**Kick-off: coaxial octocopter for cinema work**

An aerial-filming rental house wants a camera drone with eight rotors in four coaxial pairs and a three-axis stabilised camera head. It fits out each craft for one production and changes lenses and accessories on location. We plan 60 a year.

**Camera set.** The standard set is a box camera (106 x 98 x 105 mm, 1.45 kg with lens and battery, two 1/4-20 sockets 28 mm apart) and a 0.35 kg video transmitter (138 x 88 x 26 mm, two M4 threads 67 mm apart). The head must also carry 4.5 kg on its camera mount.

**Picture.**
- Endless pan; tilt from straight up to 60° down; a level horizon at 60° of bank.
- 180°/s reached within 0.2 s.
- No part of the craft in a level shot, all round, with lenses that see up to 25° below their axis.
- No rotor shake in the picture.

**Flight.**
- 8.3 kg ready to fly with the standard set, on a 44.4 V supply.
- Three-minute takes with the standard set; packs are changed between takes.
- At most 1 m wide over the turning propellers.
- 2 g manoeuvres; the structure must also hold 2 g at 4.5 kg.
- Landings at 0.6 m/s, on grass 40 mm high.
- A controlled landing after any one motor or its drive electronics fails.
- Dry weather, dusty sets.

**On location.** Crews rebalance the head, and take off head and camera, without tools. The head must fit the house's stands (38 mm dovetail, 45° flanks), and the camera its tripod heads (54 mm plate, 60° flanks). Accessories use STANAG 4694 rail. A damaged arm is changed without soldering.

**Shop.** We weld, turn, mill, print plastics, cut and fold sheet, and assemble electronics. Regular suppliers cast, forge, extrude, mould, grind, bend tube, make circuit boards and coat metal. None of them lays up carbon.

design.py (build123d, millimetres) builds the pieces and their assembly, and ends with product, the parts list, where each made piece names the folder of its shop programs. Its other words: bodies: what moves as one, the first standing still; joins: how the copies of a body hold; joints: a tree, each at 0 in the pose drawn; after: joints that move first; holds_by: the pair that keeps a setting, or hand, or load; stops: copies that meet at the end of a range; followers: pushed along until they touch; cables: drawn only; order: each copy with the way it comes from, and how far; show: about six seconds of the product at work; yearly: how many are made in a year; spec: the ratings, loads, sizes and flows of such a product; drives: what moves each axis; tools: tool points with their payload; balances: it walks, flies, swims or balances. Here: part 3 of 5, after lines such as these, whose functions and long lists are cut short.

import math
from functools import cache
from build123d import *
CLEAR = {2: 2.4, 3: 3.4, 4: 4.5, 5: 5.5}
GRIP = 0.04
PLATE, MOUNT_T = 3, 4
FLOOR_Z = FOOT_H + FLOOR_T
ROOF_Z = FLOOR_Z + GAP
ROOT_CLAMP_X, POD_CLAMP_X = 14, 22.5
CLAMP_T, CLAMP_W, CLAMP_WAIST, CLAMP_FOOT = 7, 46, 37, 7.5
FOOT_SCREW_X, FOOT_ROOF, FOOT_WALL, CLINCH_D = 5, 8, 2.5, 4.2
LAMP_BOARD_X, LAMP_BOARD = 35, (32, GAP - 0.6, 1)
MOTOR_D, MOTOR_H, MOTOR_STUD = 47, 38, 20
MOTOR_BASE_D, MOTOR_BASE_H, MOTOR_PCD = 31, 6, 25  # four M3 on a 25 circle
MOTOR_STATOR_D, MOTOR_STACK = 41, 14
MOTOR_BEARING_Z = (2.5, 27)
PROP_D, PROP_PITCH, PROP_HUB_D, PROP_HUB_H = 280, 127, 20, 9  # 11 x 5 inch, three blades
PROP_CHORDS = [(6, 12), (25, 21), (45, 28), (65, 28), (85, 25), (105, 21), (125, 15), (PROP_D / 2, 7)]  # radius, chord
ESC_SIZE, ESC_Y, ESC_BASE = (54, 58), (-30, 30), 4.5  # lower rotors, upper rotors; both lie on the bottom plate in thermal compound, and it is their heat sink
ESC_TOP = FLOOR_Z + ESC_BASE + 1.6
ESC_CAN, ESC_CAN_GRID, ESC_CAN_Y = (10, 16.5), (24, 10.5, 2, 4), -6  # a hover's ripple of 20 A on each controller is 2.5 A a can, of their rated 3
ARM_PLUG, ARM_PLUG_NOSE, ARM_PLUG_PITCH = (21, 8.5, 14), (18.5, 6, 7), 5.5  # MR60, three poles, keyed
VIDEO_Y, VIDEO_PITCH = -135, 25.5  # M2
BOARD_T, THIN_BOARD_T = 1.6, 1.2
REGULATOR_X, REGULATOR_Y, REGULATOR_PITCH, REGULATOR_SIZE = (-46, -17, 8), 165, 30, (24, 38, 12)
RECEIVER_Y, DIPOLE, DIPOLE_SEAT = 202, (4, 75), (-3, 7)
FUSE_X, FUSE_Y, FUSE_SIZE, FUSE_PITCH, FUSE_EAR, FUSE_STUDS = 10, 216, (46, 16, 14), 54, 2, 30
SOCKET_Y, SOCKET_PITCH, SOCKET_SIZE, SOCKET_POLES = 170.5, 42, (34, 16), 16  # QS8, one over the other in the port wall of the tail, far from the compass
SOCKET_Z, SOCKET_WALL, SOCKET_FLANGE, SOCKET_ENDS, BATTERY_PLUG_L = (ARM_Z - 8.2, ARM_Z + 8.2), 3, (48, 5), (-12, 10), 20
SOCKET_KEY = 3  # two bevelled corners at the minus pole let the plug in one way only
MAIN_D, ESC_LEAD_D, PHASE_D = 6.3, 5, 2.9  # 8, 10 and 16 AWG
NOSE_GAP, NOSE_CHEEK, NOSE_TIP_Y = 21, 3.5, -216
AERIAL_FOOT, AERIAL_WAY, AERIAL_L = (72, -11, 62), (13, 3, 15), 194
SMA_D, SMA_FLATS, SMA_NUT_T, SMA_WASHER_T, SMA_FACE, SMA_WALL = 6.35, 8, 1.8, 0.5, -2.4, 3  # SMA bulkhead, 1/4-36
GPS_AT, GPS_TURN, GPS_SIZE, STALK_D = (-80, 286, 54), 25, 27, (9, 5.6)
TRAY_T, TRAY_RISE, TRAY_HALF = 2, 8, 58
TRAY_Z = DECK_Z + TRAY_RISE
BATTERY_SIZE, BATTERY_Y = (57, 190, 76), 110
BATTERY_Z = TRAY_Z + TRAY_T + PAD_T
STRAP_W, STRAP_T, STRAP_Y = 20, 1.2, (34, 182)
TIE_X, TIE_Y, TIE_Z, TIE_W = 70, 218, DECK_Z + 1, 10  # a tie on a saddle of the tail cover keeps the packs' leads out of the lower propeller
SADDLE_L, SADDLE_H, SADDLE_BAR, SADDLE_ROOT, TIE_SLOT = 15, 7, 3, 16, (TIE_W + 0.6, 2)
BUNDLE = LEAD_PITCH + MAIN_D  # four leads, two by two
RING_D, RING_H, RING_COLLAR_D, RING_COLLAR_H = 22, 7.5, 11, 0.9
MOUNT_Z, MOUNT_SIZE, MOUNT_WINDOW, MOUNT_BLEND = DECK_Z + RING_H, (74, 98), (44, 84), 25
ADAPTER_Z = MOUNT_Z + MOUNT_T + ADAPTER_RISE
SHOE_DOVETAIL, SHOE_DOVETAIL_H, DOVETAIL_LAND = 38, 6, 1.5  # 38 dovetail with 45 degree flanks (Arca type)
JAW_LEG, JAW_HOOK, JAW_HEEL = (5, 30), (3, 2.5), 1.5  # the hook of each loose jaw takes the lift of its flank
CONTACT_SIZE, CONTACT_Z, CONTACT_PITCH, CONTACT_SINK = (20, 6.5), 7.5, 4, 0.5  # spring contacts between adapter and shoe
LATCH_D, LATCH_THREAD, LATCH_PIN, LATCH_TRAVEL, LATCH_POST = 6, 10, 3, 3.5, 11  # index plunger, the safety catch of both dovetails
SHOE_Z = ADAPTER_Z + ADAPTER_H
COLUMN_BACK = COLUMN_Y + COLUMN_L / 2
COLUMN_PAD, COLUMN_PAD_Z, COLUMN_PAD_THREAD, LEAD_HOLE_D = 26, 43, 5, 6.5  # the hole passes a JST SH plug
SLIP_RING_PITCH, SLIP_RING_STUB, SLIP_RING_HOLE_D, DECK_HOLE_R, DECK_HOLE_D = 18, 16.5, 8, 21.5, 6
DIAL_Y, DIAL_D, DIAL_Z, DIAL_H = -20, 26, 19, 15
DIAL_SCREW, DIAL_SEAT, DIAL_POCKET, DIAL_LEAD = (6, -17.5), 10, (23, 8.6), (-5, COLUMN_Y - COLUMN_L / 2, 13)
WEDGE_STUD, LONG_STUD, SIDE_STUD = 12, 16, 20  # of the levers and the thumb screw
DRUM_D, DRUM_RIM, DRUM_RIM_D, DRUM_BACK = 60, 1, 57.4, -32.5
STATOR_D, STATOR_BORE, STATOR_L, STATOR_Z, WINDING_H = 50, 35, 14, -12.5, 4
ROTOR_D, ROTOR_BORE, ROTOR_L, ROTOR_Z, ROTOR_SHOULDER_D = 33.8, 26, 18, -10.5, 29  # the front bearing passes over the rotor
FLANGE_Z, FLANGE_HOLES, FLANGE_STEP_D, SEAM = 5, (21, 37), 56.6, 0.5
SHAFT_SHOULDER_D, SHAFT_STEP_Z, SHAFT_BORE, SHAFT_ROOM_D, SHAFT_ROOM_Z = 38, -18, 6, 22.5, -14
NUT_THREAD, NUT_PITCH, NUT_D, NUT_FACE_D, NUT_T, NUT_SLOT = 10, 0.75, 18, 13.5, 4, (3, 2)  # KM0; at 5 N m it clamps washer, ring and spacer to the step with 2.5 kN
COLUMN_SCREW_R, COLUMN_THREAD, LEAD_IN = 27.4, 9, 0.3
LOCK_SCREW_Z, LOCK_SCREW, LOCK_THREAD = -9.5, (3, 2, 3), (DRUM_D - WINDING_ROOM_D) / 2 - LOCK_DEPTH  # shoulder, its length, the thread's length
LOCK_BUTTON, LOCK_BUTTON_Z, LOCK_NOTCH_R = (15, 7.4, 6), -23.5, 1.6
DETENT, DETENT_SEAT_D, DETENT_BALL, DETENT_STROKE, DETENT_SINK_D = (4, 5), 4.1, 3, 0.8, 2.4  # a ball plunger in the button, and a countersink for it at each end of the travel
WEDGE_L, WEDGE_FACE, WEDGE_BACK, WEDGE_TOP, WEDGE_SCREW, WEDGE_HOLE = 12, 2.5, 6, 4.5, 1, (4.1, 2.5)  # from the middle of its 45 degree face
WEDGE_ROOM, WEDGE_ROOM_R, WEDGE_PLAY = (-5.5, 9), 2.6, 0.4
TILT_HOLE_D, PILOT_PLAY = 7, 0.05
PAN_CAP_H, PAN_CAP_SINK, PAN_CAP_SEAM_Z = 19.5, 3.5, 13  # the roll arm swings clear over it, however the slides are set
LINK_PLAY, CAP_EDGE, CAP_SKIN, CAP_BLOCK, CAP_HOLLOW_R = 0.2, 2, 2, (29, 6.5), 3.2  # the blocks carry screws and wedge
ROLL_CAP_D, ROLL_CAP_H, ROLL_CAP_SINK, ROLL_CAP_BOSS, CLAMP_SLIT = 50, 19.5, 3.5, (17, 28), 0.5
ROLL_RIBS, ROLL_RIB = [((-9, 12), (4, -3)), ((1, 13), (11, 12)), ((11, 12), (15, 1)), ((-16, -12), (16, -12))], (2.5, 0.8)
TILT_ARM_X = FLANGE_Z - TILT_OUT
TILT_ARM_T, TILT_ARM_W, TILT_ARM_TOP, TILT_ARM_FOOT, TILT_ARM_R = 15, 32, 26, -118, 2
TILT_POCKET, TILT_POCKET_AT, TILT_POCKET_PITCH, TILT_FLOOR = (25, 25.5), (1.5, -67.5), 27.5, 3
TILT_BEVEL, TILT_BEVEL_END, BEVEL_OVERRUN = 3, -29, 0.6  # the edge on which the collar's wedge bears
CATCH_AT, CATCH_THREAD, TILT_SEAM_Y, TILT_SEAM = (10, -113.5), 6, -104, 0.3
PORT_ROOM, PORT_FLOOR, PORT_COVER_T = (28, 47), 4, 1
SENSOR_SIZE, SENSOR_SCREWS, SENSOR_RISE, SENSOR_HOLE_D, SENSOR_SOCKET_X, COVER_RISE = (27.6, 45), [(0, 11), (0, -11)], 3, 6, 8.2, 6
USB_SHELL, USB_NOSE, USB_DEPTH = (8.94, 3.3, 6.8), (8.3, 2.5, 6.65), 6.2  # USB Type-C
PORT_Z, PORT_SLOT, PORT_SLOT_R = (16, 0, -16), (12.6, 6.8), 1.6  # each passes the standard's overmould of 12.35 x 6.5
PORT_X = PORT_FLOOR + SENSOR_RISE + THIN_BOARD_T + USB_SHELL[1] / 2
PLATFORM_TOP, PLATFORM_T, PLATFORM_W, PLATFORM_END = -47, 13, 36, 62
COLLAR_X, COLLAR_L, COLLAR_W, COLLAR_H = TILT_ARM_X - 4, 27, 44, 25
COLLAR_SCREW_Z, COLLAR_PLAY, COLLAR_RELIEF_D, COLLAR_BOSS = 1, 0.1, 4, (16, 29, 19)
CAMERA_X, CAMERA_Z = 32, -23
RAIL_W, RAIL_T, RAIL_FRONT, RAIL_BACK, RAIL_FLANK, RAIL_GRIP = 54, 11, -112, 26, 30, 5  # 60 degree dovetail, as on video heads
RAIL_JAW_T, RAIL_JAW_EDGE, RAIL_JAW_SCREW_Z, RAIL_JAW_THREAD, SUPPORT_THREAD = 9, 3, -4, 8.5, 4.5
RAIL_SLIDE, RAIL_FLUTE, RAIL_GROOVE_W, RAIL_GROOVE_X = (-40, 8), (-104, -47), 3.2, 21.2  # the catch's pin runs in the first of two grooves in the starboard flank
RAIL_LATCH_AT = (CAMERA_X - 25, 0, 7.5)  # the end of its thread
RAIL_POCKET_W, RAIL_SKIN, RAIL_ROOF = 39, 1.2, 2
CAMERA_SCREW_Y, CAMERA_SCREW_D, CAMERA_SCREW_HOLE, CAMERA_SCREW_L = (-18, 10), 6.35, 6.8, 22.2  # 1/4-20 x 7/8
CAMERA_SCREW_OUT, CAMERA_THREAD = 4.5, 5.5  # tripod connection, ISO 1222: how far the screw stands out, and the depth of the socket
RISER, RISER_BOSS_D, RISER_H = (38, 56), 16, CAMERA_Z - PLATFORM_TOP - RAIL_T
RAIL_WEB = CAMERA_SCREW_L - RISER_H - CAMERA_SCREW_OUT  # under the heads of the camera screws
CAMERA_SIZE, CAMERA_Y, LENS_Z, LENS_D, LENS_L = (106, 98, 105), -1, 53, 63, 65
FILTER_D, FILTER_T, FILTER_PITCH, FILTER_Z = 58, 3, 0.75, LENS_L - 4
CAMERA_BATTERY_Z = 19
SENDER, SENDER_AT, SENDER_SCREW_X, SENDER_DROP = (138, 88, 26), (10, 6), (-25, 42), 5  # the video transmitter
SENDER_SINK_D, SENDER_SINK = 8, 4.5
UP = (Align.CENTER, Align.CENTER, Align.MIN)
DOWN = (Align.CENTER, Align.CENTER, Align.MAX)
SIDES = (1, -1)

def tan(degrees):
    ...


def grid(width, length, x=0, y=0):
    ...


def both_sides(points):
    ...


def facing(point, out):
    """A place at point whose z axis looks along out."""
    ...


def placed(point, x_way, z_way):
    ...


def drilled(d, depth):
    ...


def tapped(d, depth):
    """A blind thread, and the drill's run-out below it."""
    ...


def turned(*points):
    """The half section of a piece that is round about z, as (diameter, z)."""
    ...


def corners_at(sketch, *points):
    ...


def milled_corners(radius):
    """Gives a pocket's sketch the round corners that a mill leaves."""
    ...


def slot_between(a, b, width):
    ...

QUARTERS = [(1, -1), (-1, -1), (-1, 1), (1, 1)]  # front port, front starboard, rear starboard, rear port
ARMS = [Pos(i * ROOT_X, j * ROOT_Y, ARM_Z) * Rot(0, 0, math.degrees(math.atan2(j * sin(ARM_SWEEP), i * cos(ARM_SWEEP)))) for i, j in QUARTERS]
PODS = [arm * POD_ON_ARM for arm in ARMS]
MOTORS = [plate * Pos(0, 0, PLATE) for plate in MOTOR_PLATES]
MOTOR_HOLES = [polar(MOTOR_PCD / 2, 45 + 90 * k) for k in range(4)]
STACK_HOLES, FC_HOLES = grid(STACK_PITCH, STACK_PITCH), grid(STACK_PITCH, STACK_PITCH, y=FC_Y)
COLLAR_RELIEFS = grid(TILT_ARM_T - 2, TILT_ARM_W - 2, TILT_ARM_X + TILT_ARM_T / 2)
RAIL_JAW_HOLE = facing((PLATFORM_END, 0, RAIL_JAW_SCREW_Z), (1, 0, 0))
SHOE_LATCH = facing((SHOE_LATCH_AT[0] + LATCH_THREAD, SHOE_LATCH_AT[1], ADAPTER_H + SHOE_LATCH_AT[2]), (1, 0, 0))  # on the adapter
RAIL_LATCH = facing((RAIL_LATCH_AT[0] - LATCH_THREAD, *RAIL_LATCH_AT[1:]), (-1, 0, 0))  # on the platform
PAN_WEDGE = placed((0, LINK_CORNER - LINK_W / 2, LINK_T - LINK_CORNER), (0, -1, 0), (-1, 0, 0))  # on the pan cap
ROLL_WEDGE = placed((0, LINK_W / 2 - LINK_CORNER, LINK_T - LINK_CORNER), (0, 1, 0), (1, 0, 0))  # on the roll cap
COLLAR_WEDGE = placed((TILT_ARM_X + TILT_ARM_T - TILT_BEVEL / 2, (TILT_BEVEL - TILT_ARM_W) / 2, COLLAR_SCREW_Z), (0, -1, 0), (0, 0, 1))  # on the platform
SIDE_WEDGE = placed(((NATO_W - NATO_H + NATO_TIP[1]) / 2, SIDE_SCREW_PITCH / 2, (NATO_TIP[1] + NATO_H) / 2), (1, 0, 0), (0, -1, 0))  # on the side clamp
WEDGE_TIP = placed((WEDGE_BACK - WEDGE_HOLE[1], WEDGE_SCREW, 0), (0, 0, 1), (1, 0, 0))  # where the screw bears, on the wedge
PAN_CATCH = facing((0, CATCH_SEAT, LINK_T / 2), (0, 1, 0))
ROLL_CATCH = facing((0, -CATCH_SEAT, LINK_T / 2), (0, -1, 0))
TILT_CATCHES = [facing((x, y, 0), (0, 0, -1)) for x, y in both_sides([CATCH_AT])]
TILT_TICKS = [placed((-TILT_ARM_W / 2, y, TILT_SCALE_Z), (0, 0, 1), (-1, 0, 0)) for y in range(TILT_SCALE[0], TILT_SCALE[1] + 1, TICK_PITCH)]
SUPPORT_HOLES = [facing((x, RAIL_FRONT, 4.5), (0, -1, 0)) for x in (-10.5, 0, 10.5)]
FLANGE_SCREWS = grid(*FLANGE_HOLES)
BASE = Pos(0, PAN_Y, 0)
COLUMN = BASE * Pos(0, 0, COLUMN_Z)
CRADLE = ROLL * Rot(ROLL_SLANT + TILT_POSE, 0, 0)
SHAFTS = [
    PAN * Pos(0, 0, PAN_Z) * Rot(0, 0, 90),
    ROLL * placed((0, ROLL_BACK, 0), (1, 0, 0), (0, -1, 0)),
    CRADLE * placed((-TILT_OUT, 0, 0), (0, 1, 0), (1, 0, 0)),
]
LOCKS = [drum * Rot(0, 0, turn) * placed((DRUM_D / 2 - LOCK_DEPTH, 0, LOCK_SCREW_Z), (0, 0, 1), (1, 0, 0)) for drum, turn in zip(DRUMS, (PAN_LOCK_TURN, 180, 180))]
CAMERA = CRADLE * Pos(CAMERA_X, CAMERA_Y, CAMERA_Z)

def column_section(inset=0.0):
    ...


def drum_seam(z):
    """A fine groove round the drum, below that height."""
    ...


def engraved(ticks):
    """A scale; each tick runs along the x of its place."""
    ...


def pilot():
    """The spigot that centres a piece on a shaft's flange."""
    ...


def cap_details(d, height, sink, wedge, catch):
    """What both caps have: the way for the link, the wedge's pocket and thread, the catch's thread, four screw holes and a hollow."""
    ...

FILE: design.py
def make_pan_cap():
    """Bridges the pan arm, which slides on the flange under it."""
    with BuildPart() as cap:
        Cylinder(DRUM_D / 2, PAN_CAP_H, align=UP)
        chamfer(cap.edges().group_by(Axis.Z)[-1], CAP_EDGE)
        drum_seam(PAN_CAP_SEAM_Z)
        cap_details(DRUM_D, PAN_CAP_H, PAN_CAP_SINK, PAN_WEDGE, PAN_CATCH)
    return cap.part


def make_roll_cap():
    """Bridges the roll arm, which slides on the flange under it."""
    with BuildPart() as cap:
        with BuildSketch() as outline:
            Circle(ROLL_CAP_D / 2)
            Rectangle(*ROLL_CAP_BOSS, align=(Align.CENTER, Align.MIN))
            fillet(outline.vertices().group_by(Axis.Y)[-1], CAP_EDGE + 0.2)
            fillet(corners_at(outline, *both_sides([(ROLL_CAP_BOSS[0] / 2, ROLL_CAP_D / 2 - 2)])), WEDGE_ROOM_R)
        extrude(amount=ROLL_CAP_H)
        chamfer(cap.edges().group_by(Axis.Z)[-1], CAP_EDGE)
        with BuildSketch(Plane.XY.offset(ROLL_CAP_H)):
            for ends in ROLL_RIBS:
                slot_between(*ends, ROLL_RIB[0])
        extrude(amount=ROLL_RIB[1])
        cap_details(ROLL_CAP_D, ROLL_CAP_H, ROLL_CAP_SINK, ROLL_WEDGE, ROLL_CATCH)
    return cap.part


# ---------------------------------------------------------------- cradle


def make_tilt_arm():
    """z runs inward from the tilt flange, y up. Its head holds the sensor and port board."""
    with BuildPart() as arm:
        with BuildSketch():
            with Locations((0, (TILT_ARM_TOP + TILT_ARM_FOOT) / 2)):
                RectangleRounded(TILT_ARM_W, TILT_ARM_TOP - TILT_ARM_FOOT, TILT_ARM_R)
        extrude(amount=TILT_ARM_T)
        pilot()
        with BuildSketch(Plane.XY.offset(PORT_FLOOR)):
            RectangleRounded(*PORT_ROOM, 3.2)
        extrude(amount=TILT_ARM_T, mode=Mode.SUBTRACT)
        with BuildSketch(Plane.XY.offset(TILT_FLOOR)):
            with Locations(TILT_POCKET_AT), GridLocations(1, TILT_POCKET_PITCH, 1, 3):
                RectangleRounded(*TILT_POCKET, 3.2)
        extrude(amount=TILT_ARM_T, mode=Mode.SUBTRACT)
        with BuildSketch(Plane.XY.offset(TILT_ARM_T)):  # the bevel runs out round
            slot_between(*[(-TILT_ARM_W / 2 - BEVEL_OVERRUN, y) for y in (TILT_ARM_FOOT - 5, TILT_BEVEL_END)], 2 * (TILT_BEVEL + BEVEL_OVERRUN))
        extrude(amount=-TILT_BEVEL - BEVEL_OVERRUN / 2, taper=45, mode=Mode.SUBTRACT)
        with BuildSketch(Plane.YZ):  # seam across the foot
            Polygon((TILT_SEAM_Y - TILT_SEAM, 0), (TILT_SEAM_Y + TILT_SEAM, 0), (TILT_SEAM_Y, TILT_SEAM), align=None)
        extrude(amount=TILT_ARM_W, both=True, mode=Mode.SUBTRACT)
        engraved(TILT_TICKS)
        with BuildSketch(Plane.XY.offset(TILT_ARM_T)):
            RectangleRounded(PORT_ROOM[0] + 2, PORT_ROOM[1] + 2, 4.2)
        extrude(amount=-PORT_COVER_T, mode=Mode.SUBTRACT)
        Hole(TILT_HOLE_D / 2)
        with Locations(FLANGE_SCREWS):
            Hole(CLEAR[3] / 2)
        with Locations(SENSOR_SCREWS):
            Hole(1)  # M2
        with Locations(TILT_CATCHES):
            tapped(3, CATCH_THREAD)  # the heads of two screws catch the platform when the lever is loose
        with BuildSketch(Plane.YZ.offset(-TILT_ARM_W / 2)):
            with Locations([(z, PORT_X) for z in PORT_Z]):
                RectangleRounded(*PORT_SLOT, PORT_SLOT_R)
        extrude(amount=3, mode=Mode.SUBTRACT)
    return arm.part


def make_sensor_board():
    """Inertial sensor and accessory ports; x and y as on the tilt arm. The harness comes up through its middle."""
    with BuildPart() as board:
        with BuildSketch():
            RectangleRounded(*SENSOR_SIZE, 2.5)
        extrude(amount=THIN_BOARD_T)
        Hole(SENSOR_HOLE_D / 2)
        with Locations(SENSOR_SCREWS):
            Hole(1.1)
    return board.part


def make_port_cover():
    with BuildPart() as cover:
        with BuildSketch():
            RectangleRounded(PORT_ROOM[0] + 1.7, PORT_ROOM[1] + 1.7, 4.1)
        extrude(amount=PORT_COVER_T)
        with Locations(SENSOR_SCREWS):
            Hole(CLEAR[2] / 2)
    return cover.part


def rail_edge(height):
    """Half the camera plate's width at that height over its underside."""
    return RAIL_W / 2 - (height - DOVETAIL_LAND) * tan(RAIL_FLANK)

def make_platform():
    """A collar that slides on the tilt arm, and a beam with the fixed jaw and the catch for the camera plate. z from the beam's top."""
    jaw, collar_end, collar_top = RAIL_LATCH_AT[0] - LATCH_THREAD, COLLAR_X + COLLAR_L, COLLAR_H - PLATFORM_T
    with BuildPart() as platform:
        with BuildSketch(Plane.XY.offset(-PLATFORM_T)):
            with Locations(((COLLAR_X + PLATFORM_END) / 2 + 5, 0)):
                RectangleRounded(PLATFORM_END - COLLAR_X - 10, PLATFORM_W, 1)
        extrude(amount=PLATFORM_T)
        with BuildSketch(Plane.XY.offset(-PLATFORM_T)) as collar:
            with Locations((COLLAR_X + COLLAR_L / 2, 0)):
                RectangleRounded(COLLAR_L, COLLAR_W, 0.8)
        extrude(amount=COLLAR_H)
        with BuildSketch(Plane.XY.offset(collar_top)) as boss:  # holds the wedge and its lever
            add(collar.sketch_local)
            with Locations((collar_end, 0)):
                RectangleRounded(*COLLAR_BOSS[:2], 0.8, align=(Align.MAX, Align.MAX))
            fillet(corners_at(boss, (collar_end - COLLAR_BOSS[0], -COLLAR_W / 2)), 3.1)
        extrude(amount=-COLLAR_BOSS[2])
        fillet(platform.edges().filter_by(Axis.Z).filter_by(lambda e: abs(abs(e.center().Y) - PLATFORM_W / 2) < 0.01 and e.center().X < 0), 3.1)
        with BuildSketch(Plane.XZ):
            Polygon((jaw, 0), (CAMERA_X - rail_edge(0), 0), (CAMERA_X - rail_edge(RAIL_GRIP), RAIL_GRIP), (jaw, RAIL_GRIP), align=None)
        extrude(amount=PLATFORM_W / 2, both=True)
        with Locations((jaw, 0, RAIL_GRIP)):
            Box(LATCH_THREAD, LATCH_POST, collar_top - RAIL_GRIP, align=(Align.MIN, Align.CENTER, Align.MIN))
        with BuildSketch(Plane.XY.offset(-PLATFORM_T)):  # the arm lies in the corner opposite the wedge
            with Locations((TILT_ARM_X, TILT_ARM_W / 2)):
                Rectangle(TILT_ARM_T + COLLAR_PLAY, TILT_ARM_W + COLLAR_PLAY, align=(Align.MIN, Align.MAX))
            with Locations(COLLAR_RELIEFS):
                Circle(COLLAR_RELIEF_D / 2)
        extrude(amount=COLLAR_H, mode=Mode.SUBTRACT)
        with BuildSketch(COLLAR_WEDGE * Pos(0, 0, -(WEDGE_L + WEDGE_PLAY) / 2)):
            with Locations((WEDGE_ROOM[0], WEDGE_TOP)):
                RectangleRounded(WEDGE_ROOM[1] - WEDGE_ROOM[0], WEDGE_TOP + WEDGE_FACE + 0.5, WEDGE_ROOM_R, align=(Align.MIN, Align.MAX))
        extrude(amount=COLLAR_H, mode=Mode.SUBTRACT)
        with BuildSketch(Plane.XY.offset(-PLATFORM_T)):
            with Locations((collar_end + 1, 0)):
                RectangleRounded(PLATFORM_END - collar_end - 4, PLATFORM_W - 5, 4, align=(Align.MIN, Align.CENTER))
            with Locations((SENDER_SCREW_X[0], 0)):  # this rib stiffens the free span against twisting
                Rectangle(SENDER_SINK_D + 3, PLATFORM_W, mode=Mode.SUBTRACT)
            with Locations((SENDER_SCREW_X[1], 0)):
                Circle(SENDER_SINK_D / 2 + 1.5, mode=Mode.SUBTRACT)
            with Locations((PLATFORM_END, 0)):
                Rectangle(2 * (PLATFORM_END - SENDER_SCREW_X[1]), 8, mode=Mode.SUBTRACT)
            milled_corners(3.2)
        extrude(amount=PLATFORM_T - 2.5, mode=Mode.SUBTRACT)
        with Locations([(x, 0) for x in SENDER_SCREW_X]):
            drilled(CLEAR[4], PLATFORM_T)
            drilled(SENDER_SINK_D, SENDER_SINK)
        with Locations(COLLAR_WEDGE * WEDGE_TIP * Pos(0, 0, WEDGE_STUD)):
            drilled(4, WEDGE_STUD)  # M4
        with Locations(RAIL_JAW_HOLE):
            tapped(4, RAIL_JAW_THREAD)
        with Locations(RAIL_LATCH):
            drilled(LATCH_D, LATCH_THREAD + 1)  # M6
    return platform.part


def make_rail_jaw():
    """The loose jaw, drawn where it stands on the platform: heel and hook at the beam's lower edge, lip on the camera plate."""
    outer, slit, hook, sole = PLATFORM_END + RAIL_JAW_T, PLATFORM_END + CLAMP_SLIT, PLATFORM_END - JAW_HOOK[0], -PLATFORM_T - JAW_HOOK[1]
    section = [(PLATFORM_END, -PLATFORM_T), (hook, -PLATFORM_T), (hook, sole), (outer, sole), (outer, RAIL_GRIP - RAIL_JAW_EDGE), (outer - RAIL_JAW_EDGE, RAIL_GRIP),
               (CAMERA_X + rail_edge(RAIL_GRIP), RAIL_GRIP), (CAMERA_X + rail_edge(CLAMP_SLIT), CLAMP_SLIT), (slit, CLAMP_SLIT), (slit, JAW_HEEL - PLATFORM_T), (PLATFORM_END, JAW_HEEL - PLATFORM_T)]
    with BuildPart() as jaw:
        with BuildSketch(Plane.XZ):
            Polygon(*section, align=None)
        extrude(amount=PLATFORM_W / 2, both=True)
        with Locations(RAIL_JAW_HOLE * Pos(0, 0, RAIL_JAW_T)):
            drilled(CLEAR[4], RAIL_JAW_T)
    return jaw.part


def make_camera_plate():
    """Slides along y in the platform's jaws for balance, as far as the catch's pin lets it."""
    flank = [(RAIL_W / 2, 0), (RAIL_W / 2, DOVETAIL_LAND), (rail_edge(RAIL_T), RAIL_T)]
    middle, front = sum(CAMERA_SCREW_Y) / 2, RAIL_FRONT + SUPPORT_THREAD + 3.5
    with BuildPart() as plate:
        with BuildSketch(Plane.XZ.offset(-RAIL_BACK)):
            Polygon(*flank, *[(-x, z) for x, z in reversed(flank)], align=None)
        extrude(amount=RAIL_BACK - RAIL_FRONT)
        with BuildSketch(Plane.XY.offset(RAIL_SKIN)):
            with Locations((0, front)):
                RectangleRounded(RAIL_POCKET_W, middle - RISER[1] / 2 - 1 - front, 5.5, align=(Align.CENTER, Align.MIN))
        extrude(amount=RAIL_T, mode=Mode.SUBTRACT)
        with BuildSketch():  # room for the heads of the camera screws
            with Locations((0, middle)):
                RectangleRounded(RAIL_POCKET_W, RISER[1] - 2, 5.5)
        extrude(amount=RAIL_T - RAIL_WEB, mode=Mode.SUBTRACT)
        with BuildSketch():  # the web is thick only along the screws
            with Locations(both_sides([((RAIL_POCKET_W + RISER_BOSS_D) / 4, middle)])):
                RectangleRounded((RAIL_POCKET_W - RISER_BOSS_D) / 2, RISER[1] - 2, 5.5)
        extrude(amount=RAIL_T - RAIL_ROOF, mode=Mode.SUBTRACT)
        with BuildSketch(Plane.YZ.offset(-RAIL_GROOVE_X)):
            for ends in (RAIL_SLIDE, RAIL_FLUTE):
                slot_between(*[(y, RAIL_LATCH_AT[2]) for y in ends], RAIL_GROOVE_W)
        extrude(amount=-RAIL_T, mode=Mode.SUBTRACT)
        with Locations([(0, y) for y in CAMERA_SCREW_Y]):
            Hole(CAMERA_SCREW_HOLE / 2)
        with Locations(SUPPORT_HOLES):
            tapped(4, SUPPORT_THREAD)  # for a lens support
    return plate.part


def make_riser():
    holes = [(0, y - sum(CAMERA_SCREW_Y) / 2) for y in CAMERA_SCREW_Y]
    with BuildPart() as riser:
        with BuildSketch():
            RectangleRounded(*RISER, 4)
        extrude(amount=RISER_H)
        for side in SIDES:
            with BuildSketch():
                with Locations((side * RISER[0] / 4, 0)):
                    Rectangle(RISER[0] / 2 - 4, RISER[1] - 4)
                with Locations(holes):
                    Circle(RISER_BOSS_D / 2, mode=Mode.SUBTRACT)
                milled_corners(3.2)
            extrude(amount=RISER_H, mode=Mode.SUBTRACT)
        with Locations(holes):
            Hole(CAMERA_SCREW_HOLE / 2)
    return riser.part


# ---------------------------------------------------------------- bought units


def make_flight_motor_base():
    with BuildPart() as base:
        with BuildSketch():
            Circle(MOTOR_BASE_D / 2)
            with PolarLocations(MOTOR_BASE_D / 2 + 2, 3, 90, 270):
                Circle(5.5, mode=Mode.SUBTRACT)
        extrude(amount=MOTOR_BASE_H)
        Cylinder(8.5, MOTOR_BEARING_Z[1] + 5, align=UP)  # tube that carries stator and bearings
        Hole(5.5)
        Cylinder(6.5, MOTOR_BEARING_Z[0] + 5, align=UP, mode=Mode.SUBTRACT)
        with Locations((0, 0, MOTOR_BEARING_Z[1])):
            Cylinder(6.5, 5, align=UP, mode=Mode.SUBTRACT)
        with Locations(MOTOR_HOLES):
            Hole(1.5)
    return base.part


def make_flight_motor_windings():
    with BuildPart() as stator:
        with Locations((0, 0, 20)):
            Cylinder(MOTOR_STATOR_D / 2, MOTOR_STACK)
            Cylinder(MOTOR_STATOR_D / 2 - 1.5, MOTOR_STACK + 7)
            Cylinder(8.5, MOTOR_H, mode=Mode.SUBTRACT)
            with PolarLocations(MOTOR_STATOR_D / 2 - 3, 12):
                Box(10, 1.2, MOTOR_H, mode=Mode.SUBTRACT)
    return stator.part


def make_flight_motor_bearing():
    with BuildPart() as bearing:
        Cylinder(6.5, 5, align=UP)
        Hole(3.03)
    return bearing.part


def make_flight_motor_bell():
    r, inside, top = MOTOR_D / 2, MOTOR_STATOR_D / 2 + 0.3, MOTOR_H + MOTOR_STUD
    with BuildPart() as bell:
        with BuildSketch(Plane.XZ):
            with BuildLine():
                ThreePointArc((r - 0.8, 8.5), (r, 19), (r - 1.7, 34))
                Polyline((r - 1.7, 34), (r - 3, 35), (10, 36.5), (9, MOTOR_H), (2.5, MOTOR_H), (2.5, top - 0.6), (1.9, top), (0, top), (0, 0.5), (4, 0.5), (4, 2.4), (3, 2.4),
                         (3, 32.1), (4, 32.1), (5, 33.5), (inside - 2, 32.5), (inside, 30), (inside, 8.5), (r - 0.8, 8.5))
            make_face()
        revolve(axis=Axis.Z)
        with BuildSketch(Plane.XY.offset(31)):  # air windows between six spokes
            with PolarLocations(14.8, 6):
                RectangleRounded(7, 10, 2.5)
        extrude(amount=7, mode=Mode.SUBTRACT)
    return bell.part


@cache
def make_propeller_ccw():
    with BuildPart() as blade:
        for radius, chord in PROP_CHORDS:
            angle = min(math.degrees(math.atan(PROP_PITCH / (2 * math.pi * radius))), 27)
            thick = max(0.9, 4.4 - radius / 30)
            with BuildSketch(Plane.YZ.offset(radius) * Pos(0, PROP_HUB_H / 2 + radius / 70) * Rot(0, 0, angle)):
                with BuildLine():
                    ThreePointArc((chord / 2, 0), (0, 0.8 * thick), (-chord / 2, 0))
                    ThreePointArc((-chord / 2, 0), (0, -0.2 * thick), (chord / 2, 0))
                make_face()
        loft()
    with BuildPart() as propeller:
        Cylinder(PROP_HUB_D / 2, PROP_HUB_H, align=UP)
        chamfer(propeller.edges().filter_by(GeomType.CIRCLE), 0.8)
        with PolarLocations(0, 3):
            add(blade.part)
        Hole(2.55)
    return propeller.part


def make_propeller_cw():
    with BuildPart() as propeller:
        add(mirror(make_propeller_ccw(), about=Plane.XZ, mode=Mode.PRIVATE))
    return propeller.part


def make_speed_controller():
    """Its transistors lie under the board, on the aluminium base; the pads and its eight capacitors are on top."""
    with BuildPart() as unit:
        with BuildSketch():
            RectangleRounded(*ESC_SIZE, 5)
        extrude(amount=ESC_TOP - FLOOR_Z)
        with Locations((0, ESC_CAN_Y, ESC_TOP - FLOOR_Z)), GridLocations(*ESC_CAN_GRID):
            Cylinder(ESC_CAN[0] / 2, ESC_CAN[1], align=UP)
        with Locations(STACK_HOLES):
            Cylinder(1.5, ESC_BASE, align=UP, mode=Mode.SUBTRACT)
    return unit.part


def make_arm_socket():
    """Its mouth is at z = 0."""
    with BuildPart() as socket:
        Box(*ARM_PLUG, align=DOWN)
        fillet(socket.edges().filter_by(Axis.Z), 2)
        Box(*ARM_PLUG_NOSE, align=DOWN, mode=Mode.SUBTRACT)
    return socket.part


def make_arm_plug():
    with BuildPart() as plug:
        Box(*ARM_PLUG, align=UP)
        fillet(plug.edges().filter_by(Axis.Z), 2)
        Box(ARM_PLUG_NOSE[0] + GRIP, ARM_PLUG_NOSE[1] + GRIP, ARM_PLUG_NOSE[2] - 0.5, align=DOWN)
    return plug.part


def make_flight_controller():
    with BuildPart() as unit:
        with BuildSketch():
            RectangleRounded(39, 39, 4)
        extrude(amount=BOARD_T)
        Box(12, 12, 3.2, align=UP)
        with PolarLocations(17, 4):  # sockets
            Box(4.5, 18, 4.8, align=UP)
        with Locations(STACK_HOLES):
            Hole(1.6)
    return unit.part


def make_video_unit():
    with BuildPart() as unit:
        with BuildSketch():
            RectangleRounded(33, 33, 3)
        extrude(amount=14)
        with Locations((0, 0, 14)), GridLocations(4, 1, 6, 1):
            Box(2, 33, 2.5, align=DOWN, mode=Mode.SUBTRACT)
        with Locations(grid(VIDEO_PITCH, VIDEO_PITCH)):
            Cylinder(1, 5, align=UP, mode=Mode.SUBTRACT)
    return unit.part


def make_regulator():
    with BuildPart() as unit:
        with BuildSketch():
            RectangleRounded(*REGULATOR_SIZE[:2], 2)
        extrude(amount=REGULATOR_SIZE[2])
        with Locations((0, 0, REGULATOR_SIZE[2])), GridLocations(4, 1, 5, 1):
            Box(2, REGULATOR_SIZE[1], 2.5, align=DOWN, mode=Mode.SUBTRACT)
        with Locations([(0, side * REGULATOR_PITCH / 2) for side in SIDES]):
            Cylinder(1.5, 6.5, align=UP, mode=Mode.SUBTRACT)
    return unit.part


def make_receiver():
    with BuildPart() as unit:
        Box(16, 26, 6, align=UP)
        fillet(unit.edges().filter_by(Axis.Z), 2)
    return unit.part


def make_receiver_aerial():
    with BuildPart() as aerial:
        with Locations((0, 0, DIPOLE_SEAT[0])):
            Cylinder(DIPOLE[0] / 2, DIPOLE[1], align=UP)
        fillet(aerial.edges().group_by(Axis.Z)[-1], 1.5)
    return aerial.part


def make_main_fuse():
    with BuildPart() as holder:
        with BuildSketch():
            RectangleRounded(FUSE_PITCH + 8, FUSE_SIZE[1], 4)
        extrude(amount=FUSE_EAR)
        Box(*FUSE_SIZE, align=UP)  # the cover over fuse and studs
        fillet(holder.edges().group_by(Axis.Z)[-1], 2)
        with Locations(both_sides([(FUSE_PITCH / 2, 0)])):
            Hole(CLEAR[3] / 2)
    return holder.part


def make_positioning_module():
    with BuildPart() as unit:
        Box(GPS_SIZE, GPS_SIZE, 5, align=UP)
        Box(18, 18, 8, align=UP)  # patch aerial
    return unit.part


def make_nose_camera():
    """It looks along -y from its pivot."""
    with BuildPart() as camera:
        Box(NOSE_GAP, 15, 18)
        fillet(camera.edges().filter_by(Axis.Y), 2.5)
        with Locations(facing((0, -7, 0), (0, -1, 0))):
            Cylinder(7, 8, align=UP)
            with Locations((0, 0, 7)):
                Cylinder(10, 8, align=UP)
            with Locations((0, 0, 15)):
                Cone(6, 8.6, 1.2, align=DOWN, mode=Mode.SUBTRACT)
        with Locations([facing((side * NOSE_GAP / 2, 0, 0), (side, 0, 0)) for side in SIDES]):
            drilled(2, 5.5)
    return camera.part


def make_aerial_socket():
    """SMA bulkhead; z = 0 is where the aerial's plug ends."""
    with BuildPart() as socket:
        with BuildSketch(Plane.XY.offset(SMA_FACE - SMA_WALL)):
            RegularPolygon(SMA_FLATS / 2, 6, major_radius=False)
        extrude(amount=-2.5)
        with Locations((0, 0, 6)):
            Cylinder(SMA_D / 2, 6 - SMA_FACE + SMA_WALL, align=DOWN)
            Cylinder(2, 18, align=DOWN)
    return socket.part


def make_aerial_plug():
    with BuildPart() as plug:
        Cylinder(4, 16, align=UP)
        with BuildSketch(Plane.XY.offset(5)):
            RegularPolygon(4.5, 6, major_radius=False)
        extrude(amount=7)
        Cylinder(SMA_D / 2, 7, align=UP, mode=Mode.SUBTRACT)
    return plug.part


def make_aerial():
    with BuildPart() as aerial:
        revolve(turned((0, 16), (7, 16), (6.5, 36), (4.4, 40), (4.4, AERIAL_L - 8), (0, AERIAL_L - 8)), Axis.Z)
        for z, radius in ((-11, 4), (-6, 10), (7, 10), (9, 8)):
            with BuildSketch(Plane.XY.offset(AERIAL_L + z)):
                RegularPolygon(radius, 6)
        loft(ruled=True)
    return aerial.part


def make_battery():
    width, length, height = BATTERY_SIZE
    with BuildPart() as pack:
        Box(width, length, height, align=UP)
        fillet(pack.edges().filter_by(Axis.Y), 4)
        chamfer(pack.faces().filter_by(Axis.Y).edges(), 1.5)
        with BuildSketch(Plane.XZ.offset(length / 2)):  # window in the end cap
            with Locations((0, height / 2)):
                RectangleRounded(36, 50, 16)
        extrude(amount=-2, mode=Mode.SUBTRACT)
    return pack.part


def make_strap():
    low, high = TRAY_Z - BATTERY_Z, BATTERY_SIZE[2]
    with BuildPart() as strap:
        with BuildSketch(Plane.XZ) as loop:
            with Locations((0, (low + high) / 2)):
                Rectangle(2 * (TRAY_HALF + STRAP_T), high - low + 2 * STRAP_T)
            fillet(loop.vertices().group_by(Axis.Y)[-1], 4 + STRAP_T)
            fillet(loop.vertices().group_by(Axis.Y)[0], STRAP_T)
            offset(amount=-STRAP_T, kind=Kind.INTERSECTION, mode=Mode.SUBTRACT)
        extrude(amount=STRAP_W / 2, both=True)
        with Locations((TRAY_HALF + STRAP_T + 1, 0, high / 2)):  # buckle
            Box(3, STRAP_W + 4, 12)
    return strap.part


def make_lead_tie():
    """Runs through the saddle, whose top is at z = 0, and is drawn tight round the four leads."""
    with BuildPart() as tie:
        with BuildSketch(Plane.YZ) as loop:
            with Locations((0, (BUNDLE - SADDLE_BAR) / 2)):
                Rectangle(BUNDLE + 2 * STRAP_T, BUNDLE + SADDLE_BAR + 2 * STRAP_T)
            fillet(loop.vertices().group_by(Axis.Y)[-1], MAIN_D / 2 + STRAP_T)
            fillet(loop.vertices().group_by(Axis.Y)[0], STRAP_T)
            offset(amount=-STRAP_T, kind=Kind.INTERSECTION, mode=Mode.SUBTRACT)
        extrude(amount=TIE_W / 2, both=True)
    return tie.part


def plug_nose(grip=0):
    """The keyed section in which a battery plug enters its socket, at the socket's mouth."""
    with BuildSketch(Plane.XY.offset(SOCKET_ENDS[1]), mode=Mode.PRIVATE) as nose:
        Rectangle(*(size - 3 + grip for size in SOCKET_SIZE))
        chamfer(nose.vertices().group_by(Axis.X)[0], SOCKET_KEY)
    return nose.sketch


def make_battery_socket():
    """Its flange lies against the inside of the wall, at z = 0."""
    (back, mouth), (length, thick) = SOCKET_ENDS, SOCKET_FLANGE
    with BuildPart() as socket:
        with Locations((0, 0, back)):
            Box(*SOCKET_SIZE, mouth - back, align=UP)
        fillet(socket.edges().filter_by(Axis.Z), 2)
        with BuildSketch():
            RectangleRounded(length, SOCKET_SIZE[1], 6)
        extrude(amount=-thick)
        extrude(plug_nose(), amount=-13, mode=Mode.SUBTRACT)
        with Locations(both_sides([(SOCKET_PITCH / 2, 0)])):
            Hole(1.5)
    return socket.part


def make_battery_plug():
    with BuildPart() as plug:
        with Locations((0, 0, SOCKET_ENDS[1])):
            Box(*SOCKET_SIZE, BATTERY_PLUG_L, align=UP)
            fillet(plug.edges().filter_by(Axis.Z), 2)
        extrude(plug_nose(GRIP), amount=-12)
    return plug.part


def make_contacts(thick, pin):
    """A block of four contacts, sunk behind the mating face at z = 0: its spring pins stand out that far, its solder cups at the back."""
    with BuildPart() as block:
        with BuildSketch(Plane.XY.offset(-CONTACT_SINK)):
            SlotOverall(*(size - 0.1 for size in CONTACT_SIZE))
        extrude(amount=-thick)
        with Locations((0, 0, pin - CONTACT_SINK)), GridLocations(CONTACT_PITCH, 1, 4, 1):
            Cylinder(0.9, pin + thick + 3, align=DOWN)
    return block.part


def make_latch_body():
    """Index plunger; its hexagon seats on z = 0, and thread and pin point to -z."""
    with BuildPart() as body:
        Cylinder(LATCH_D / 2, LATCH_THREAD, align=DOWN)
        chamfer(body.edges().group_by(Axis.Z)[0], 0.7)
        with BuildSketch():
            RegularPolygon(3.5, 6, major_radius=False)
        extrude(amount=4)
        Hole(LATCH_PIN / 2 + 0.03)
    return body.part


def make_latch_pin():
    tip = -LATCH_THREAD - LATCH_TRAVEL
    with BuildPart() as pin:
        revolve(turned((0, tip), (LATCH_PIN - 0.6, tip), (LATCH_PIN, tip + 0.3), (LATCH_PIN, 4), (7, 4), (7.5, 9), (12, 11), (12, 13.5), (9, 15), (0, 15)), Axis.Z)
    return pin.part


def make_detent_body():
    with BuildPart() as body:
        Cylinder(DETENT[0] / 2, DETENT[1], align=UP)
        Cylinder(DETENT_BALL / 2 + 0.03, DETENT[1] - 0.5, align=UP, mode=Mode.SUBTRACT)
    return body.part


def make_detent_ball():
    with BuildPart() as ball:
        Sphere(DETENT_BALL / 2)
    return ball.part


def make_stator_stack():
    with BuildPart() as stack:
        Cylinder(STATOR_D / 2, STATOR_L, align=DOWN)
        chamfer(stack.edges().filter_by(GeomType.CIRCLE), 0.2)
        Hole(STATOR_BORE / 2)
        with PolarLocations(STATOR_BORE / 2, 18):
            Box(2.4, 1.2, STATOR_L, align=DOWN, mode=Mode.SUBTRACT)
    return stack.part


def make_stator_windings():
    outer, inner = STATOR_D / 2 - 1.6, STATOR_BORE / 2 + 1.3
    with BuildPart() as windings:
        for z in (WINDING_H, -STATOR_L):
            with Locations((0, 0, z)):
                Cylinder(outer, WINDING_H, align=DOWN)
                Cylinder(inner, WINDING_H, align=DOWN, mode=Mode.SUBTRACT)
        ends = windings.edges().filter_by(GeomType.CIRCLE).group_by(Axis.Z)
        chamfer(ends[0] + ends[-1], 1.2)
        with Locations((0, 0, WINDING_H), (0, 0, -STATOR_L - WINDING_H)), PolarLocations((outer + inner) / 2, 18, 10):
            Box(outer - inner + 2, 0.8, 1.5 * WINDING_H, mode=Mode.SUBTRACT)
    return windings.part


def make_magnet_rotor():
    with BuildPart() as rotor:
        Cylinder(ROTOR_D / 2, ROTOR_L, align=DOWN)
        Hole(ROTOR_BORE / 2)
        chamfer(rotor.edges().filter_by(GeomType.CIRCLE), 0.2)
        with PolarLocations(ROTOR_D / 2, 20):
            Box(4.2, 0.5, ROTOR_L, align=DOWN, mode=Mode.SUBTRACT)
    return rotor.part


def make_ring(bore, outside, width, edge=0.2):
    """A bearing's ring, a washer, a spacer or a ring magnet, standing on z = 0."""
    with BuildPart() as ring:
        Cylinder(outside / 2, width, align=UP)
        Hole(bore / 2)
        chamfer(ring.edges().filter_by(GeomType.CIRCLE), edge)
    return ring.part


def make_bush(d, length):
    """A length of sleeving that lines a hole for cables; the hole's mouth is at z = 0."""
    with BuildPart() as bush:
        with Locations((0, 0, 1)):
            Cylinder((d - 0.05) / 2, length + 1, align=DOWN)
        Hole((d - 1) / 2)
    return bush.part


def make_shaft_nut():
    with BuildPart() as nut:
        revolve(turned((NUT_THREAD, 0), (NUT_FACE_D, 0), (NUT_D, (NUT_D - NUT_FACE_D) / 2 * tan(30)), (NUT_D, NUT_T), (NUT_THREAD, NUT_T)), Axis.Z)
        with PolarLocations(NUT_D / 2, 4):
            Box(2 * NUT_SLOT[1], NUT_SLOT[0], NUT_T, align=UP, mode=Mode.SUBTRACT)
    return nut.part


def make_thin_nut(d, flats, thick):
    with BuildPart() as nut:
        with BuildSketch():
            RegularPolygon(flats / 2, 6, major_radius=False)
        extrude(amount=thick)
        Hole(d / 2)
    return nut.part


def make_slip_ring_body():
    with BuildPart() as body:
        with BuildSketch():
            SlotCenterToCenter(SLIP_RING_PITCH - 7, 13)
        extrude(amount=-2)
        Cylinder(6.25, 19, align=DOWN)
        drilled(6, 16)
        with Locations(both_sides([(SLIP_RING_PITCH / 2, 0)])):
            Hole(1.1)
    return body.part


def make_slip_ring_rotor():
    """Its stub is pushed into the silicone bush of the pan shaft, which drives it and gives to any offset."""
    with BuildPart() as rotor:
        Cylinder(2.95, 15.5, align=DOWN)
        Cylinder((SHAFT_BORE - 1) / 2 + 0.05, SLIP_RING_STUB, align=UP)
        chamfer(rotor.edges().group_by(Axis.Z)[-1], LEAD_IN)
    return rotor.part


def make_usb_socket():
    """Its mouth is at z = 0."""
    with BuildPart() as socket:
        with BuildSketch():
            RectangleRounded(*USB_SHELL[:2], 1.3)
        extrude(amount=-USB_SHELL[2])
        with BuildSketch():
            SlotOverall(*USB_NOSE[:2])
        extrude(amount=-USB_DEPTH, mode=Mode.SUBTRACT)
    return socket.part


def make_dial_body():
    with BuildPart() as body:
        revolve(turned((0, 0), (DIAL_D + 1, 0), (DIAL_D + 2, 3), (DIAL_D - 3, DIAL_Z - 1.5), (DIAL_D - 5, DIAL_Z - 0.5), (5, DIAL_Z - 0.5), (5, DIAL_Z + 10), (0, DIAL_Z + 10)), Axis.Z)
        with BuildPart():  # raised pad for the forefinger
            revolve(turned((0, 3), (DIAL_D + 3.6, 3), (DIAL_D - 1.4, DIAL_Z - 1.5), (0, DIAL_Z - 1.5)), Axis.Z)
            with BuildSketch(Plane.XZ):
                with Locations((0, DIAL_Z / 2)):
                    RectangleRounded(16, 14, 3)
            extrude(amount=DIAL_D, mode=Mode.INTERSECT)
        for z, width in ((9, 16), (12, 40), (16, 28)):  # wings that blend it into the column
            with BuildSketch(Plane.XY.offset(z)):
                Polygon((-9, -3), (9, -3), (width / 2, 12), (-width / 2, 12), align=None)
        loft(ruled=True)
        extrude(Pos(0, -DIAL_Y) * column_section(), amount=DIAL_Z, mode=Mode.SUBTRACT)
        with Locations([(x, y - DIAL_Y) for x, y in both_sides([DIAL_SCREW])]):
            Cylinder(1.5, 7, align=UP, mode=Mode.SUBTRACT)
    return body.part


def make_dial_wheel():
    with BuildPart() as wheel:
        revolve(turned((5.1, 0), (DIAL_D - 2, 0), (DIAL_D, 1), (DIAL_D, 3), (DIAL_D - 1, 3.5), (DIAL_D, 4), (DIAL_D, DIAL_H - 2), (DIAL_D - 3, DIAL_H), (0, DIAL_H), (0, 10.2), (5.1, 10.2)), Axis.Z)
        with Locations((0, 0, DIAL_H / 2 + 1)), PolarLocations(DIAL_D / 2, 36):
            Box(0.7, 0.7, DIAL_H - 7, rotation=(0, 0, 45), mode=Mode.SUBTRACT)
    return wheel.part


def make_display():
    with BuildPart() as display:
        with BuildSketch():
            RectangleRounded(30, 36, 3)
        extrude(amount=5)
        with Locations((0, 0, 5)):
            Box(25, 30, 0.4, align=DOWN, mode=Mode.SUBTRACT)
    return display.part


def make_bayonet():
    """The lens's spigot and its three lugs, as they lie locked behind the flange of an RF mount (throat 54)."""
    with BuildPart() as bayonet:
        Cylinder(27, 4, align=DOWN)
        with Locations((0, 0, -2)), PolarLocations(27, 3, 90):
            Box(4, 16, 2, align=DOWN)
    return bayonet.part


def make_battery_wedge():
    """The undercut V-mount wedge of the camera's battery, as it lies latched in the camera."""
    with BuildPart() as wedge:
        for depth, width in ((0, 22), (5, 30)):
            with BuildSketch(Plane.XZ.offset(depth)):
                Polygon((5 - width / 2, 20), (width / 2 - 5, 20), (width / 2, 56), (-width / 2, 56), align=None)
        loft()
    return wedge.part


def make_camera_body():
    """Box camera in its cage, standing on z = 0 and looking along -y."""
    width, depth, height = CAMERA_SIZE
    front, side = Plane.XZ.offset(depth / 2), Plane.YZ.offset(-width / 2)
    with BuildPart() as camera:
        Box(width, depth, height, align=UP)
        chamfer(camera.edges().filter_by(Axis.Y), 2)
        with BuildSketch(front):
            with Locations((0, LENS_Z)):
                RectangleRounded(width - 9, height - 14, 6)
                Circle(38, mode=Mode.SUBTRACT)
        extrude(amount=-2.5, mode=Mode.SUBTRACT)
        with BuildSketch(front):
            for i, j in QUARTERS:
                Polygon(*[(i * x, LENS_Z + j * z) for x, z in ((44, 38), (24, 38), (44, 16))][::i * j], align=None)
            with Locations([(x, LENS_Z + j * 42) for x in range(-30, 31, 10) for j in SIDES]):
                Circle(1.7)
        extrude(amount=-4, mode=Mode.SUBTRACT)
        with Locations(facing((-35, -depth / 2, 19), (0, -1, 0))):  # lens release
            Cylinder(2.5, 4, align=DOWN)
        with BuildSketch(Plane.XY.offset(height)):  # top plate of the cage, with its seam, its screw heads and its rail
            Polygon(*[(side * x, y - depth / 2) for side in SIDES for x, y in ((51, 0), (51, 7), (36, 30), (36, 80))[::side]], align=None)
        extrude(amount=8)
        with Locations((0, -depth / 2, height)):
            Box(width, 1.6, 0.8, mode=Mode.SUBTRACT)
        with Locations([(side * 27, 9 - depth / 2, height + 8) for side in SIDES]):
            Cone(6, 4.5, 3.5, align=UP)
        with BuildSketch(Plane.XZ.offset(depth / 2 + 2)):
            Polygon(*[(x, height + z) for x, z in ((-13, -2), (15, -2), (20, 11), (18, 14), (9, 14), (5, 10), (-4, 10), (-7, 14), (-16, 14), (-18, 9))], align=None)
        extrude(amount=-60)
        with BuildSketch(side):  # air intake
            with Locations((-3, 52)):
                RectangleRounded(42, 76, 5)
        extrude(amount=-3)
        with BuildSketch(side.offset(-3)):
            with Locations((-3, 52)), HexLocations(2.6, 7, 12):
                RegularPolygon(2.2, 6)
        extrude(amount=2.5, mode=Mode.SUBTRACT)
        with BuildSketch(side):
            with Locations((-33, 52)), GridLocations(1, 5, 1, 15):
                Rectangle(14, 2.2)
            with Locations((27, 74.5)), GridLocations(1, 5, 1, 6):
                Rectangle(14, 2.2)
            with Locations((-44, 98), (-35, 96), (-35, 9), (-44, 9), (44, 8), (44, 96)):
                Circle(2.4)
        extrude(amount=1.5, mode=Mode.SUBTRACT)
        with Locations((-width / 2 - 3.5, 30, 68)):  # aerial and its guard
            Cylinder(4.2, 22, align=UP)
            Cylinder(4.6, 10, align=DOWN)
        with BuildSketch(side):
            Polygon((38, 58), (21, 58), (21, 22), (27, 16), (38, 28), align=None)
        extrude(amount=-7)
        with Locations(facing((-width / 2, 19, 11), (-1, 0, 0))):  # record button
            Cylinder(5, 2, align=UP)
        with Locations(facing((width / 2 - 14, depth / 2, 12), (0, 1, 0))):  # BNC
            Cylinder(6, 18, align=UP)
        with Locations([(0, y - CAMERA_Y) for y in CAMERA_SCREW_Y]):
            Cylinder(CAMERA_SCREW_D / 2, CAMERA_THREAD, align=UP, mode=Mode.SUBTRACT)
        add(facing((0, -depth / 2, LENS_Z), (0, -1, 0)) * make_bayonet(), mode=Mode.SUBTRACT)
        add(Pos(0, depth / 2, CAMERA_BATTERY_Z) * make_battery_wedge(), mode=Mode.SUBTRACT)
    return camera.part


def make_camera_battery():
    with BuildPart() as battery:
        Box(102, 40, 76, align=(Align.CENTER, Align.MIN, Align.MIN))
        fillet(battery.edges().filter_by(Axis.Z).group_by(Axis.Y)[-1], 3)
        add(make_battery_wedge())
    return battery.part


def make_lens():
    with BuildPart() as lens:
        revolve(turned((0, 0), (72, 0), (72, 5), (68, 7), (LENS_D + 1, 8), (LENS_D + 1, 14), (LENS_D + 4, 14), (LENS_D + 4, 22), (LENS_D, 22), (LENS_D, 38), (LENS_D + 3, 38), (LENS_D + 3, 47),
                       (LENS_D - 2, 47), (LENS_D - 2, 57), (LENS_D, 58), (LENS_D, LENS_L), (FILTER_D, LENS_L), (FILTER_D, FILTER_Z), (0, FILTER_Z)), Axis.Z)
        add(make_bayonet())
        for z, d, length in ((18, LENS_D + 4, 8), (42.5, LENS_D + 3, 9)):  # iris and focus gears
            with Locations((0, 0, z)), PolarLocations(d / 2, 60):
                Box(1.7, 1.7, length, rotation=(0, 0, 45), mode=Mode.SUBTRACT)
    return lens.part


def make_filter():
    with BuildPart() as glass:
        Cylinder(FILTER_D / 2, FILTER_T, align=UP)
    return glass.part


def make_transmitter():
    """It hangs from z = 0; its sockets face forward."""
    width, depth, height = SENDER
    mid, front = -2 - height / 2, Plane.XZ.offset(depth / 2)
    with BuildPart() as unit:
        with BuildSketch(Plane.XY.offset(-2)):
            RectangleRounded(width, depth, 7)
        extrude(amount=-height)
        chamfer(unit.faces().filter_by(Axis.Z).edges(), 1.2)
        with Locations((8, 0, 0)):  # mounting plate
            Box(width - 18, depth - 6, 2, align=DOWN)
        with BuildSketch(front):
            with Locations((-52, mid), (-2, mid), (30, mid)):
                Circle(9.5)
            with Locations((-27, mid + 3)):
                RectangleRounded(18, 7, 1.5)
            with Locations((-27, mid - 7)):
                SlotOverall(10, 4)
        extrude(amount=-2.5, mode=Mode.SUBTRACT)
        for x, d, length in ((-52, 15, 4), (-2, 10, 8), (30, 10, 8)):
            with Locations(facing((x, 3 - depth / 2, mid), (0, -1, 0))):
                Cylinder(d / 2, length + 3, align=UP)
        with Locations(facing((-52, -depth / 2 - 4, mid), (0, -1, 0))):
            drilled(9, 9)
        with Locations([facing((-width / 2, y, mid), (-1, 0, 0)) for y in (-13, 15)]):  # buttons
            drilled(9, 1.5)
        with BuildSketch(Plane.YZ.offset(-width / 2)):
            with Locations((1, mid)):
                SlotOverall(15, 11, rotation=90)
        extrude(amount=1.5, mode=Mode.SUBTRACT)
        with BuildSketch(Plane.XY.offset(-2 - height)):  # display and battery bay
            with Locations((-44, 0)):
                RectangleRounded(22, 46, 3)
            with Locations((26, 8)):
                RectangleRounded(62, 50, 4)
        extrude(amount=1, mode=Mode.SUBTRACT)
        for place in (facing((52, 1 - depth / 2, mid - 3), (0, -1, 0)), facing((width / 2 - 1, -34, mid - 5), (1, 0, 0)), facing((width / 2 - 1, 14, mid - 5), (1, 0, 0))):  # stub aerials
            with Locations(place):
                Cylinder(6.5, 32, align=UP)
                with Locations((0, 0, 32)):
                    Cone(6.5, 4, 3, align=UP)
        with Locations([(x - SENDER_AT[0], -SENDER_AT[1]) for x in SENDER_SCREW_X]):
            drilled(4, 8)
    return unit.part


def make_power_plug():
    with BuildPart() as plug:
        revolve(turned((0, -8), (9 + GRIP, -8), (9 + GRIP, 0), (11.5, 0), (11.5, 14), (10, 15), (10, 26), (6, 42), (0, 42)), Axis.Z)
    return plug.part


def make_video_plug():
    """Angled BNC plug; its cable leaves along +x."""
    with BuildPart() as plug:
        revolve(turned((10 - GRIP, -7), (14.5, -7), (14.5, 4), (11, 5), (11, 10), (0, 10), (0, 0), (10 - GRIP, 0)), Axis.Z)
        with Locations((0, 0, 16)):
            Box(12, 12, 14)
        with Locations(facing((5, 0, 17), (1, 0, 0))):
            Cylinder(3.5, 18, align=UP)
    return plug.part

def make_usb_plug():
    with BuildPart() as plug:
        with BuildSketch():
            SlotOverall(USB_NOSE[0] + GRIP, USB_NOSE[1] + GRIP)
        extrude(amount=-USB_NOSE[2])
        for z, size in ((0, (12, 6.5)), (20, (12, 6.5)), (28, (5, 4.5))):
            with BuildSketch(Plane.XY.offset(z)):
                RectangleRounded(*size, 2)
        loft(ruled=True)
    return plug.part


# ---------------------------------------------------------------- fasteners


def make_screw(head, d, length):
    """ISO 4762 "cap", ISO 7380 "button" or ISO 10642 "sunk"; the shank points to -z."""
    wide, high = {"cap": (1.5 * d + 1 - 0.2 * (d == 2), d), "button": (1.9 * d, 0.55 * d), "sunk": (2.24 * d, 0)}[head]
    shank = [(0, -length), (0.77 * d, -length), (d, 0.12 * d - length)]
    crown = {"cap": [(d, 0), (wide, 0), (wide, 0.9 * high), (wide - 0.2 * d, high)], "sunk": [(d, -0.62 * d), (wide, 0)]}.get(head, [(d, 0), (wide, 0), (wide, 0.15 * high), (0.8 * wide, 0.65 * high), (0.45 * wide, high)])
    with BuildPart() as screw:
        revolve(turned(*shank, *crown, (0, high)), Axis.Z)
        with BuildSketch(Plane.XY.offset(high)):
            RegularPolygon(0.33 * d, 6, major_radius=False)
        extrude(amount=-0.35 * d, mode=Mode.SUBTRACT)
    return screw.part


def make_shoulder_screw():
    """Its shoulder seats on z = 0."""
    d, length, stud = LOCK_SCREW
    with BuildPart() as screw:
        revolve(turned((0, -stud), (1.6, -stud), (2, 0.2 - stud), (2, 0), (d, 0), (d, length), (5, length), (5, length + 1), (4.4, length + 1.3), (0, length + 1.3)), Axis.Z)
        with BuildSketch(Plane.XY.offset(length + 1.3)):
            RegularPolygon(0.75, 6, major_radius=False)
        extrude(amount=-1.2, mode=Mode.SUBTRACT)
    return screw.part


def make_lock_nut(d):
    flats, body, height = {3: (5.5, 2.4, 4), 5: (8, 4.7, 6.2)}[d]
    with BuildPart() as nut:
        with BuildSketch():
            RegularPolygon(flats / 2, 6, major_radius=False)
        extrude(amount=body)
        Cylinder(0.45 * flats, height, align=UP)
        Hole(d / 2)
    return nut.part


def make_clinch_nut():
    with BuildPart() as nut:
        revolve(turned((3, -0.9), (CLINCH_D, -0.9), (CLINCH_D, 0), (6.3, 0), (6.3, 1.5), (3, 1.5)), Axis.Z)
    return nut.part


def make_dowel(d, length):
    with BuildPart() as dowel:
        Cylinder(d / 2, length, align=UP)
        chamfer(dowel.edges().filter_by(GeomType.CIRCLE), d / 10)
    return dowel.part


def make_lever(d, stud, collar):
    """Clamping lever; it seats on z = 0, and its handle points along +x."""
    with BuildPart() as lever:
        revolve(turned((0, -stud), (d - 0.8, -stud), (d, 0.4 - stud), (d, 0), (d + 2.5, 0), (d + 2.5, collar), (11, collar), (11, collar + 5), (9.5, collar + 6), (5, collar + 6), (5, collar + 5), (0, collar + 5)), Axis.Z)
        with BuildSketch(Plane.XY.offset(collar + 1.5)) as handle:
            Polygon((3, -4), (26, -2.5), (26, 2.5), (3, 4), align=None)
            fillet(handle.vertices().group_by(Axis.X)[-1], 2)
        extrude(amount=3.5)
    return lever.part


def make_thumb_screw():
    with BuildPart() as screw:
        revolve(turned((0, -LONG_STUD), (3.2, -LONG_STUD), (4, 0.4 - LONG_STUD), (4, 0), (7, 0), (7, 2), (14, 2), (14, 5.5), (13, 6.5), (0, 6.5)), Axis.Z)
        with Locations((0, 0, 5)), PolarLocations(7, 24):
            Box(0.6, 0.6, 6, rotation=(0, 0, 45), mode=Mode.SUBTRACT)
    return screw.part


def make_wing_knob():
    with BuildPart() as knob:
        revolve(turned((0, -22), (4, -22), (5, -21.5), (5, 0), (11, 0), (11, 10), (0, 10)), Axis.Z)
        with BuildSketch(Plane.XZ):
            with Locations((0, 22)):
                Ellipse(8.5, 14)
        extrude(amount=3, both=True)
        for side in SIDES:  # both faces are sunk inside a rim
            with BuildSketch(Plane.XZ.offset(3 * side)):
                with Locations((0, 22.5)):
                    Ellipse(5.5, 10.5)
            extrude(amount=-2 * side, mode=Mode.SUBTRACT)
    return knob.part


# ---------------------------------------------------------------- where the copies stand


def on_top(points, z, frame=Pos()):
    return [frame * Pos(x, y, z) for x, y in points]


def from_below(points, z, frame=Pos()):
    return [frame * Pos(x, y, z) * Rot(180, 0, 0) for x, y in points]


CLAMPS = [frame * Pos(side * x, 0, 0) for arm, pod in zip(ARMS, PODS) for frame, x in ((arm, ROOT_CLAMP_X), (pod, -POD_CLAMP_X)) for side in SIDES]
PINS = [clamp * facing((0, side * CLAMP_WAIST / 2, 0), (0, side, 0)) for clamp in CLAMPS for side in SIDES]
LAMP_BOARDS = [pod * placed((LAMP_BOARD_X, 0, 0), (0, 1, 0), (1, 0, 0)) for pod in PODS]
ROTOR_CCW = [(i * j > 0) == upper for i, j in QUARTERS for upper in (True, False)]  # seen from above
BLADE_TURN = [100, 15, 65, 70, 40, 20, 55, 85]
PROPELLERS = [motor * Pos(0, 0, MOTOR_H + k % 2 * PROP_HUB_H) * Rot(k % 2 * 180, 0, BLADE_TURN[k]) for k, motor in enumerate(MOTORS)]
DAMPER_FOOT, DAMPER_TOP = ROOF_Z - RING_H, MOUNT_Z + MOUNT_T + RING_H
ADAPTER, SHOE = BASE * Pos(0, 0, ADAPTER_Z), BASE * Pos(0, 0, SHOE_Z)
SIDE_FITTINGS = [COLUMN * placed((side * DRUM_D / 2, 0, COLUMN_PAD_Z), (0, side, 0), (side, 0, 0)) for side in (-1, 1)]
FLANGES = [shaft * Pos(0, 0, FLANGE_Z) for shaft in SHAFTS]
PORT_COVER_Z = PORT_FLOOR + SENSOR_RISE + THIN_BOARD_T + COVER_RISE
PLATFORM = CRADLE * Pos(0, 0, PLATFORM_TOP)
WEDGES = [FLANGES[0] * PAN_WEDGE, FLANGES[1] * ROLL_WEDGE, PLATFORM * COLLAR_WEDGE, SIDE_FITTINGS[0] * SIDE_WEDGE]
THUMB_SCREW, ROLL_LEVER, COLLAR_LEVER, SIDE_LEVER = (
    wedge * WEDGE_TIP * Pos(0, 0, stud) * Rot(0, 0, turn) for wedge, stud, turn in zip(WEDGES, (LONG_STUD, WEDGE_STUD, WEDGE_STUD, SIDE_STUD), (0, 20, 146, 180)))
SLIDE_CATCHES = [FLANGES[0] * PAN_CATCH, FLANGES[1] * ROLL_CATCH]
LATCHES = [ADAPTER * SHOE_LATCH, PLATFORM * RAIL_LATCH]
CONTACTS = [SHOE * placed((0, COLUMN_BACK, CONTACT_Z), (1, 0, 0), (0, side, 0)) for side in (-1, 1)]  # in the adapter, in the shoe
DETENTS = [lock * Pos(LOCK_BUTTON_Z - LOCK_SCREW_Z, 0, 0) for lock in LOCKS]
RAIL_LEVER = PLATFORM * placed((PLATFORM_END + RAIL_JAW_T, 0, RAIL_JAW_SCREW_Z), (0, 1, 0), (1, 0, 0))
LENS = CAMERA * facing((0, -CAMERA_SIZE[1] / 2, LENS_Z), (0, -1, 0))
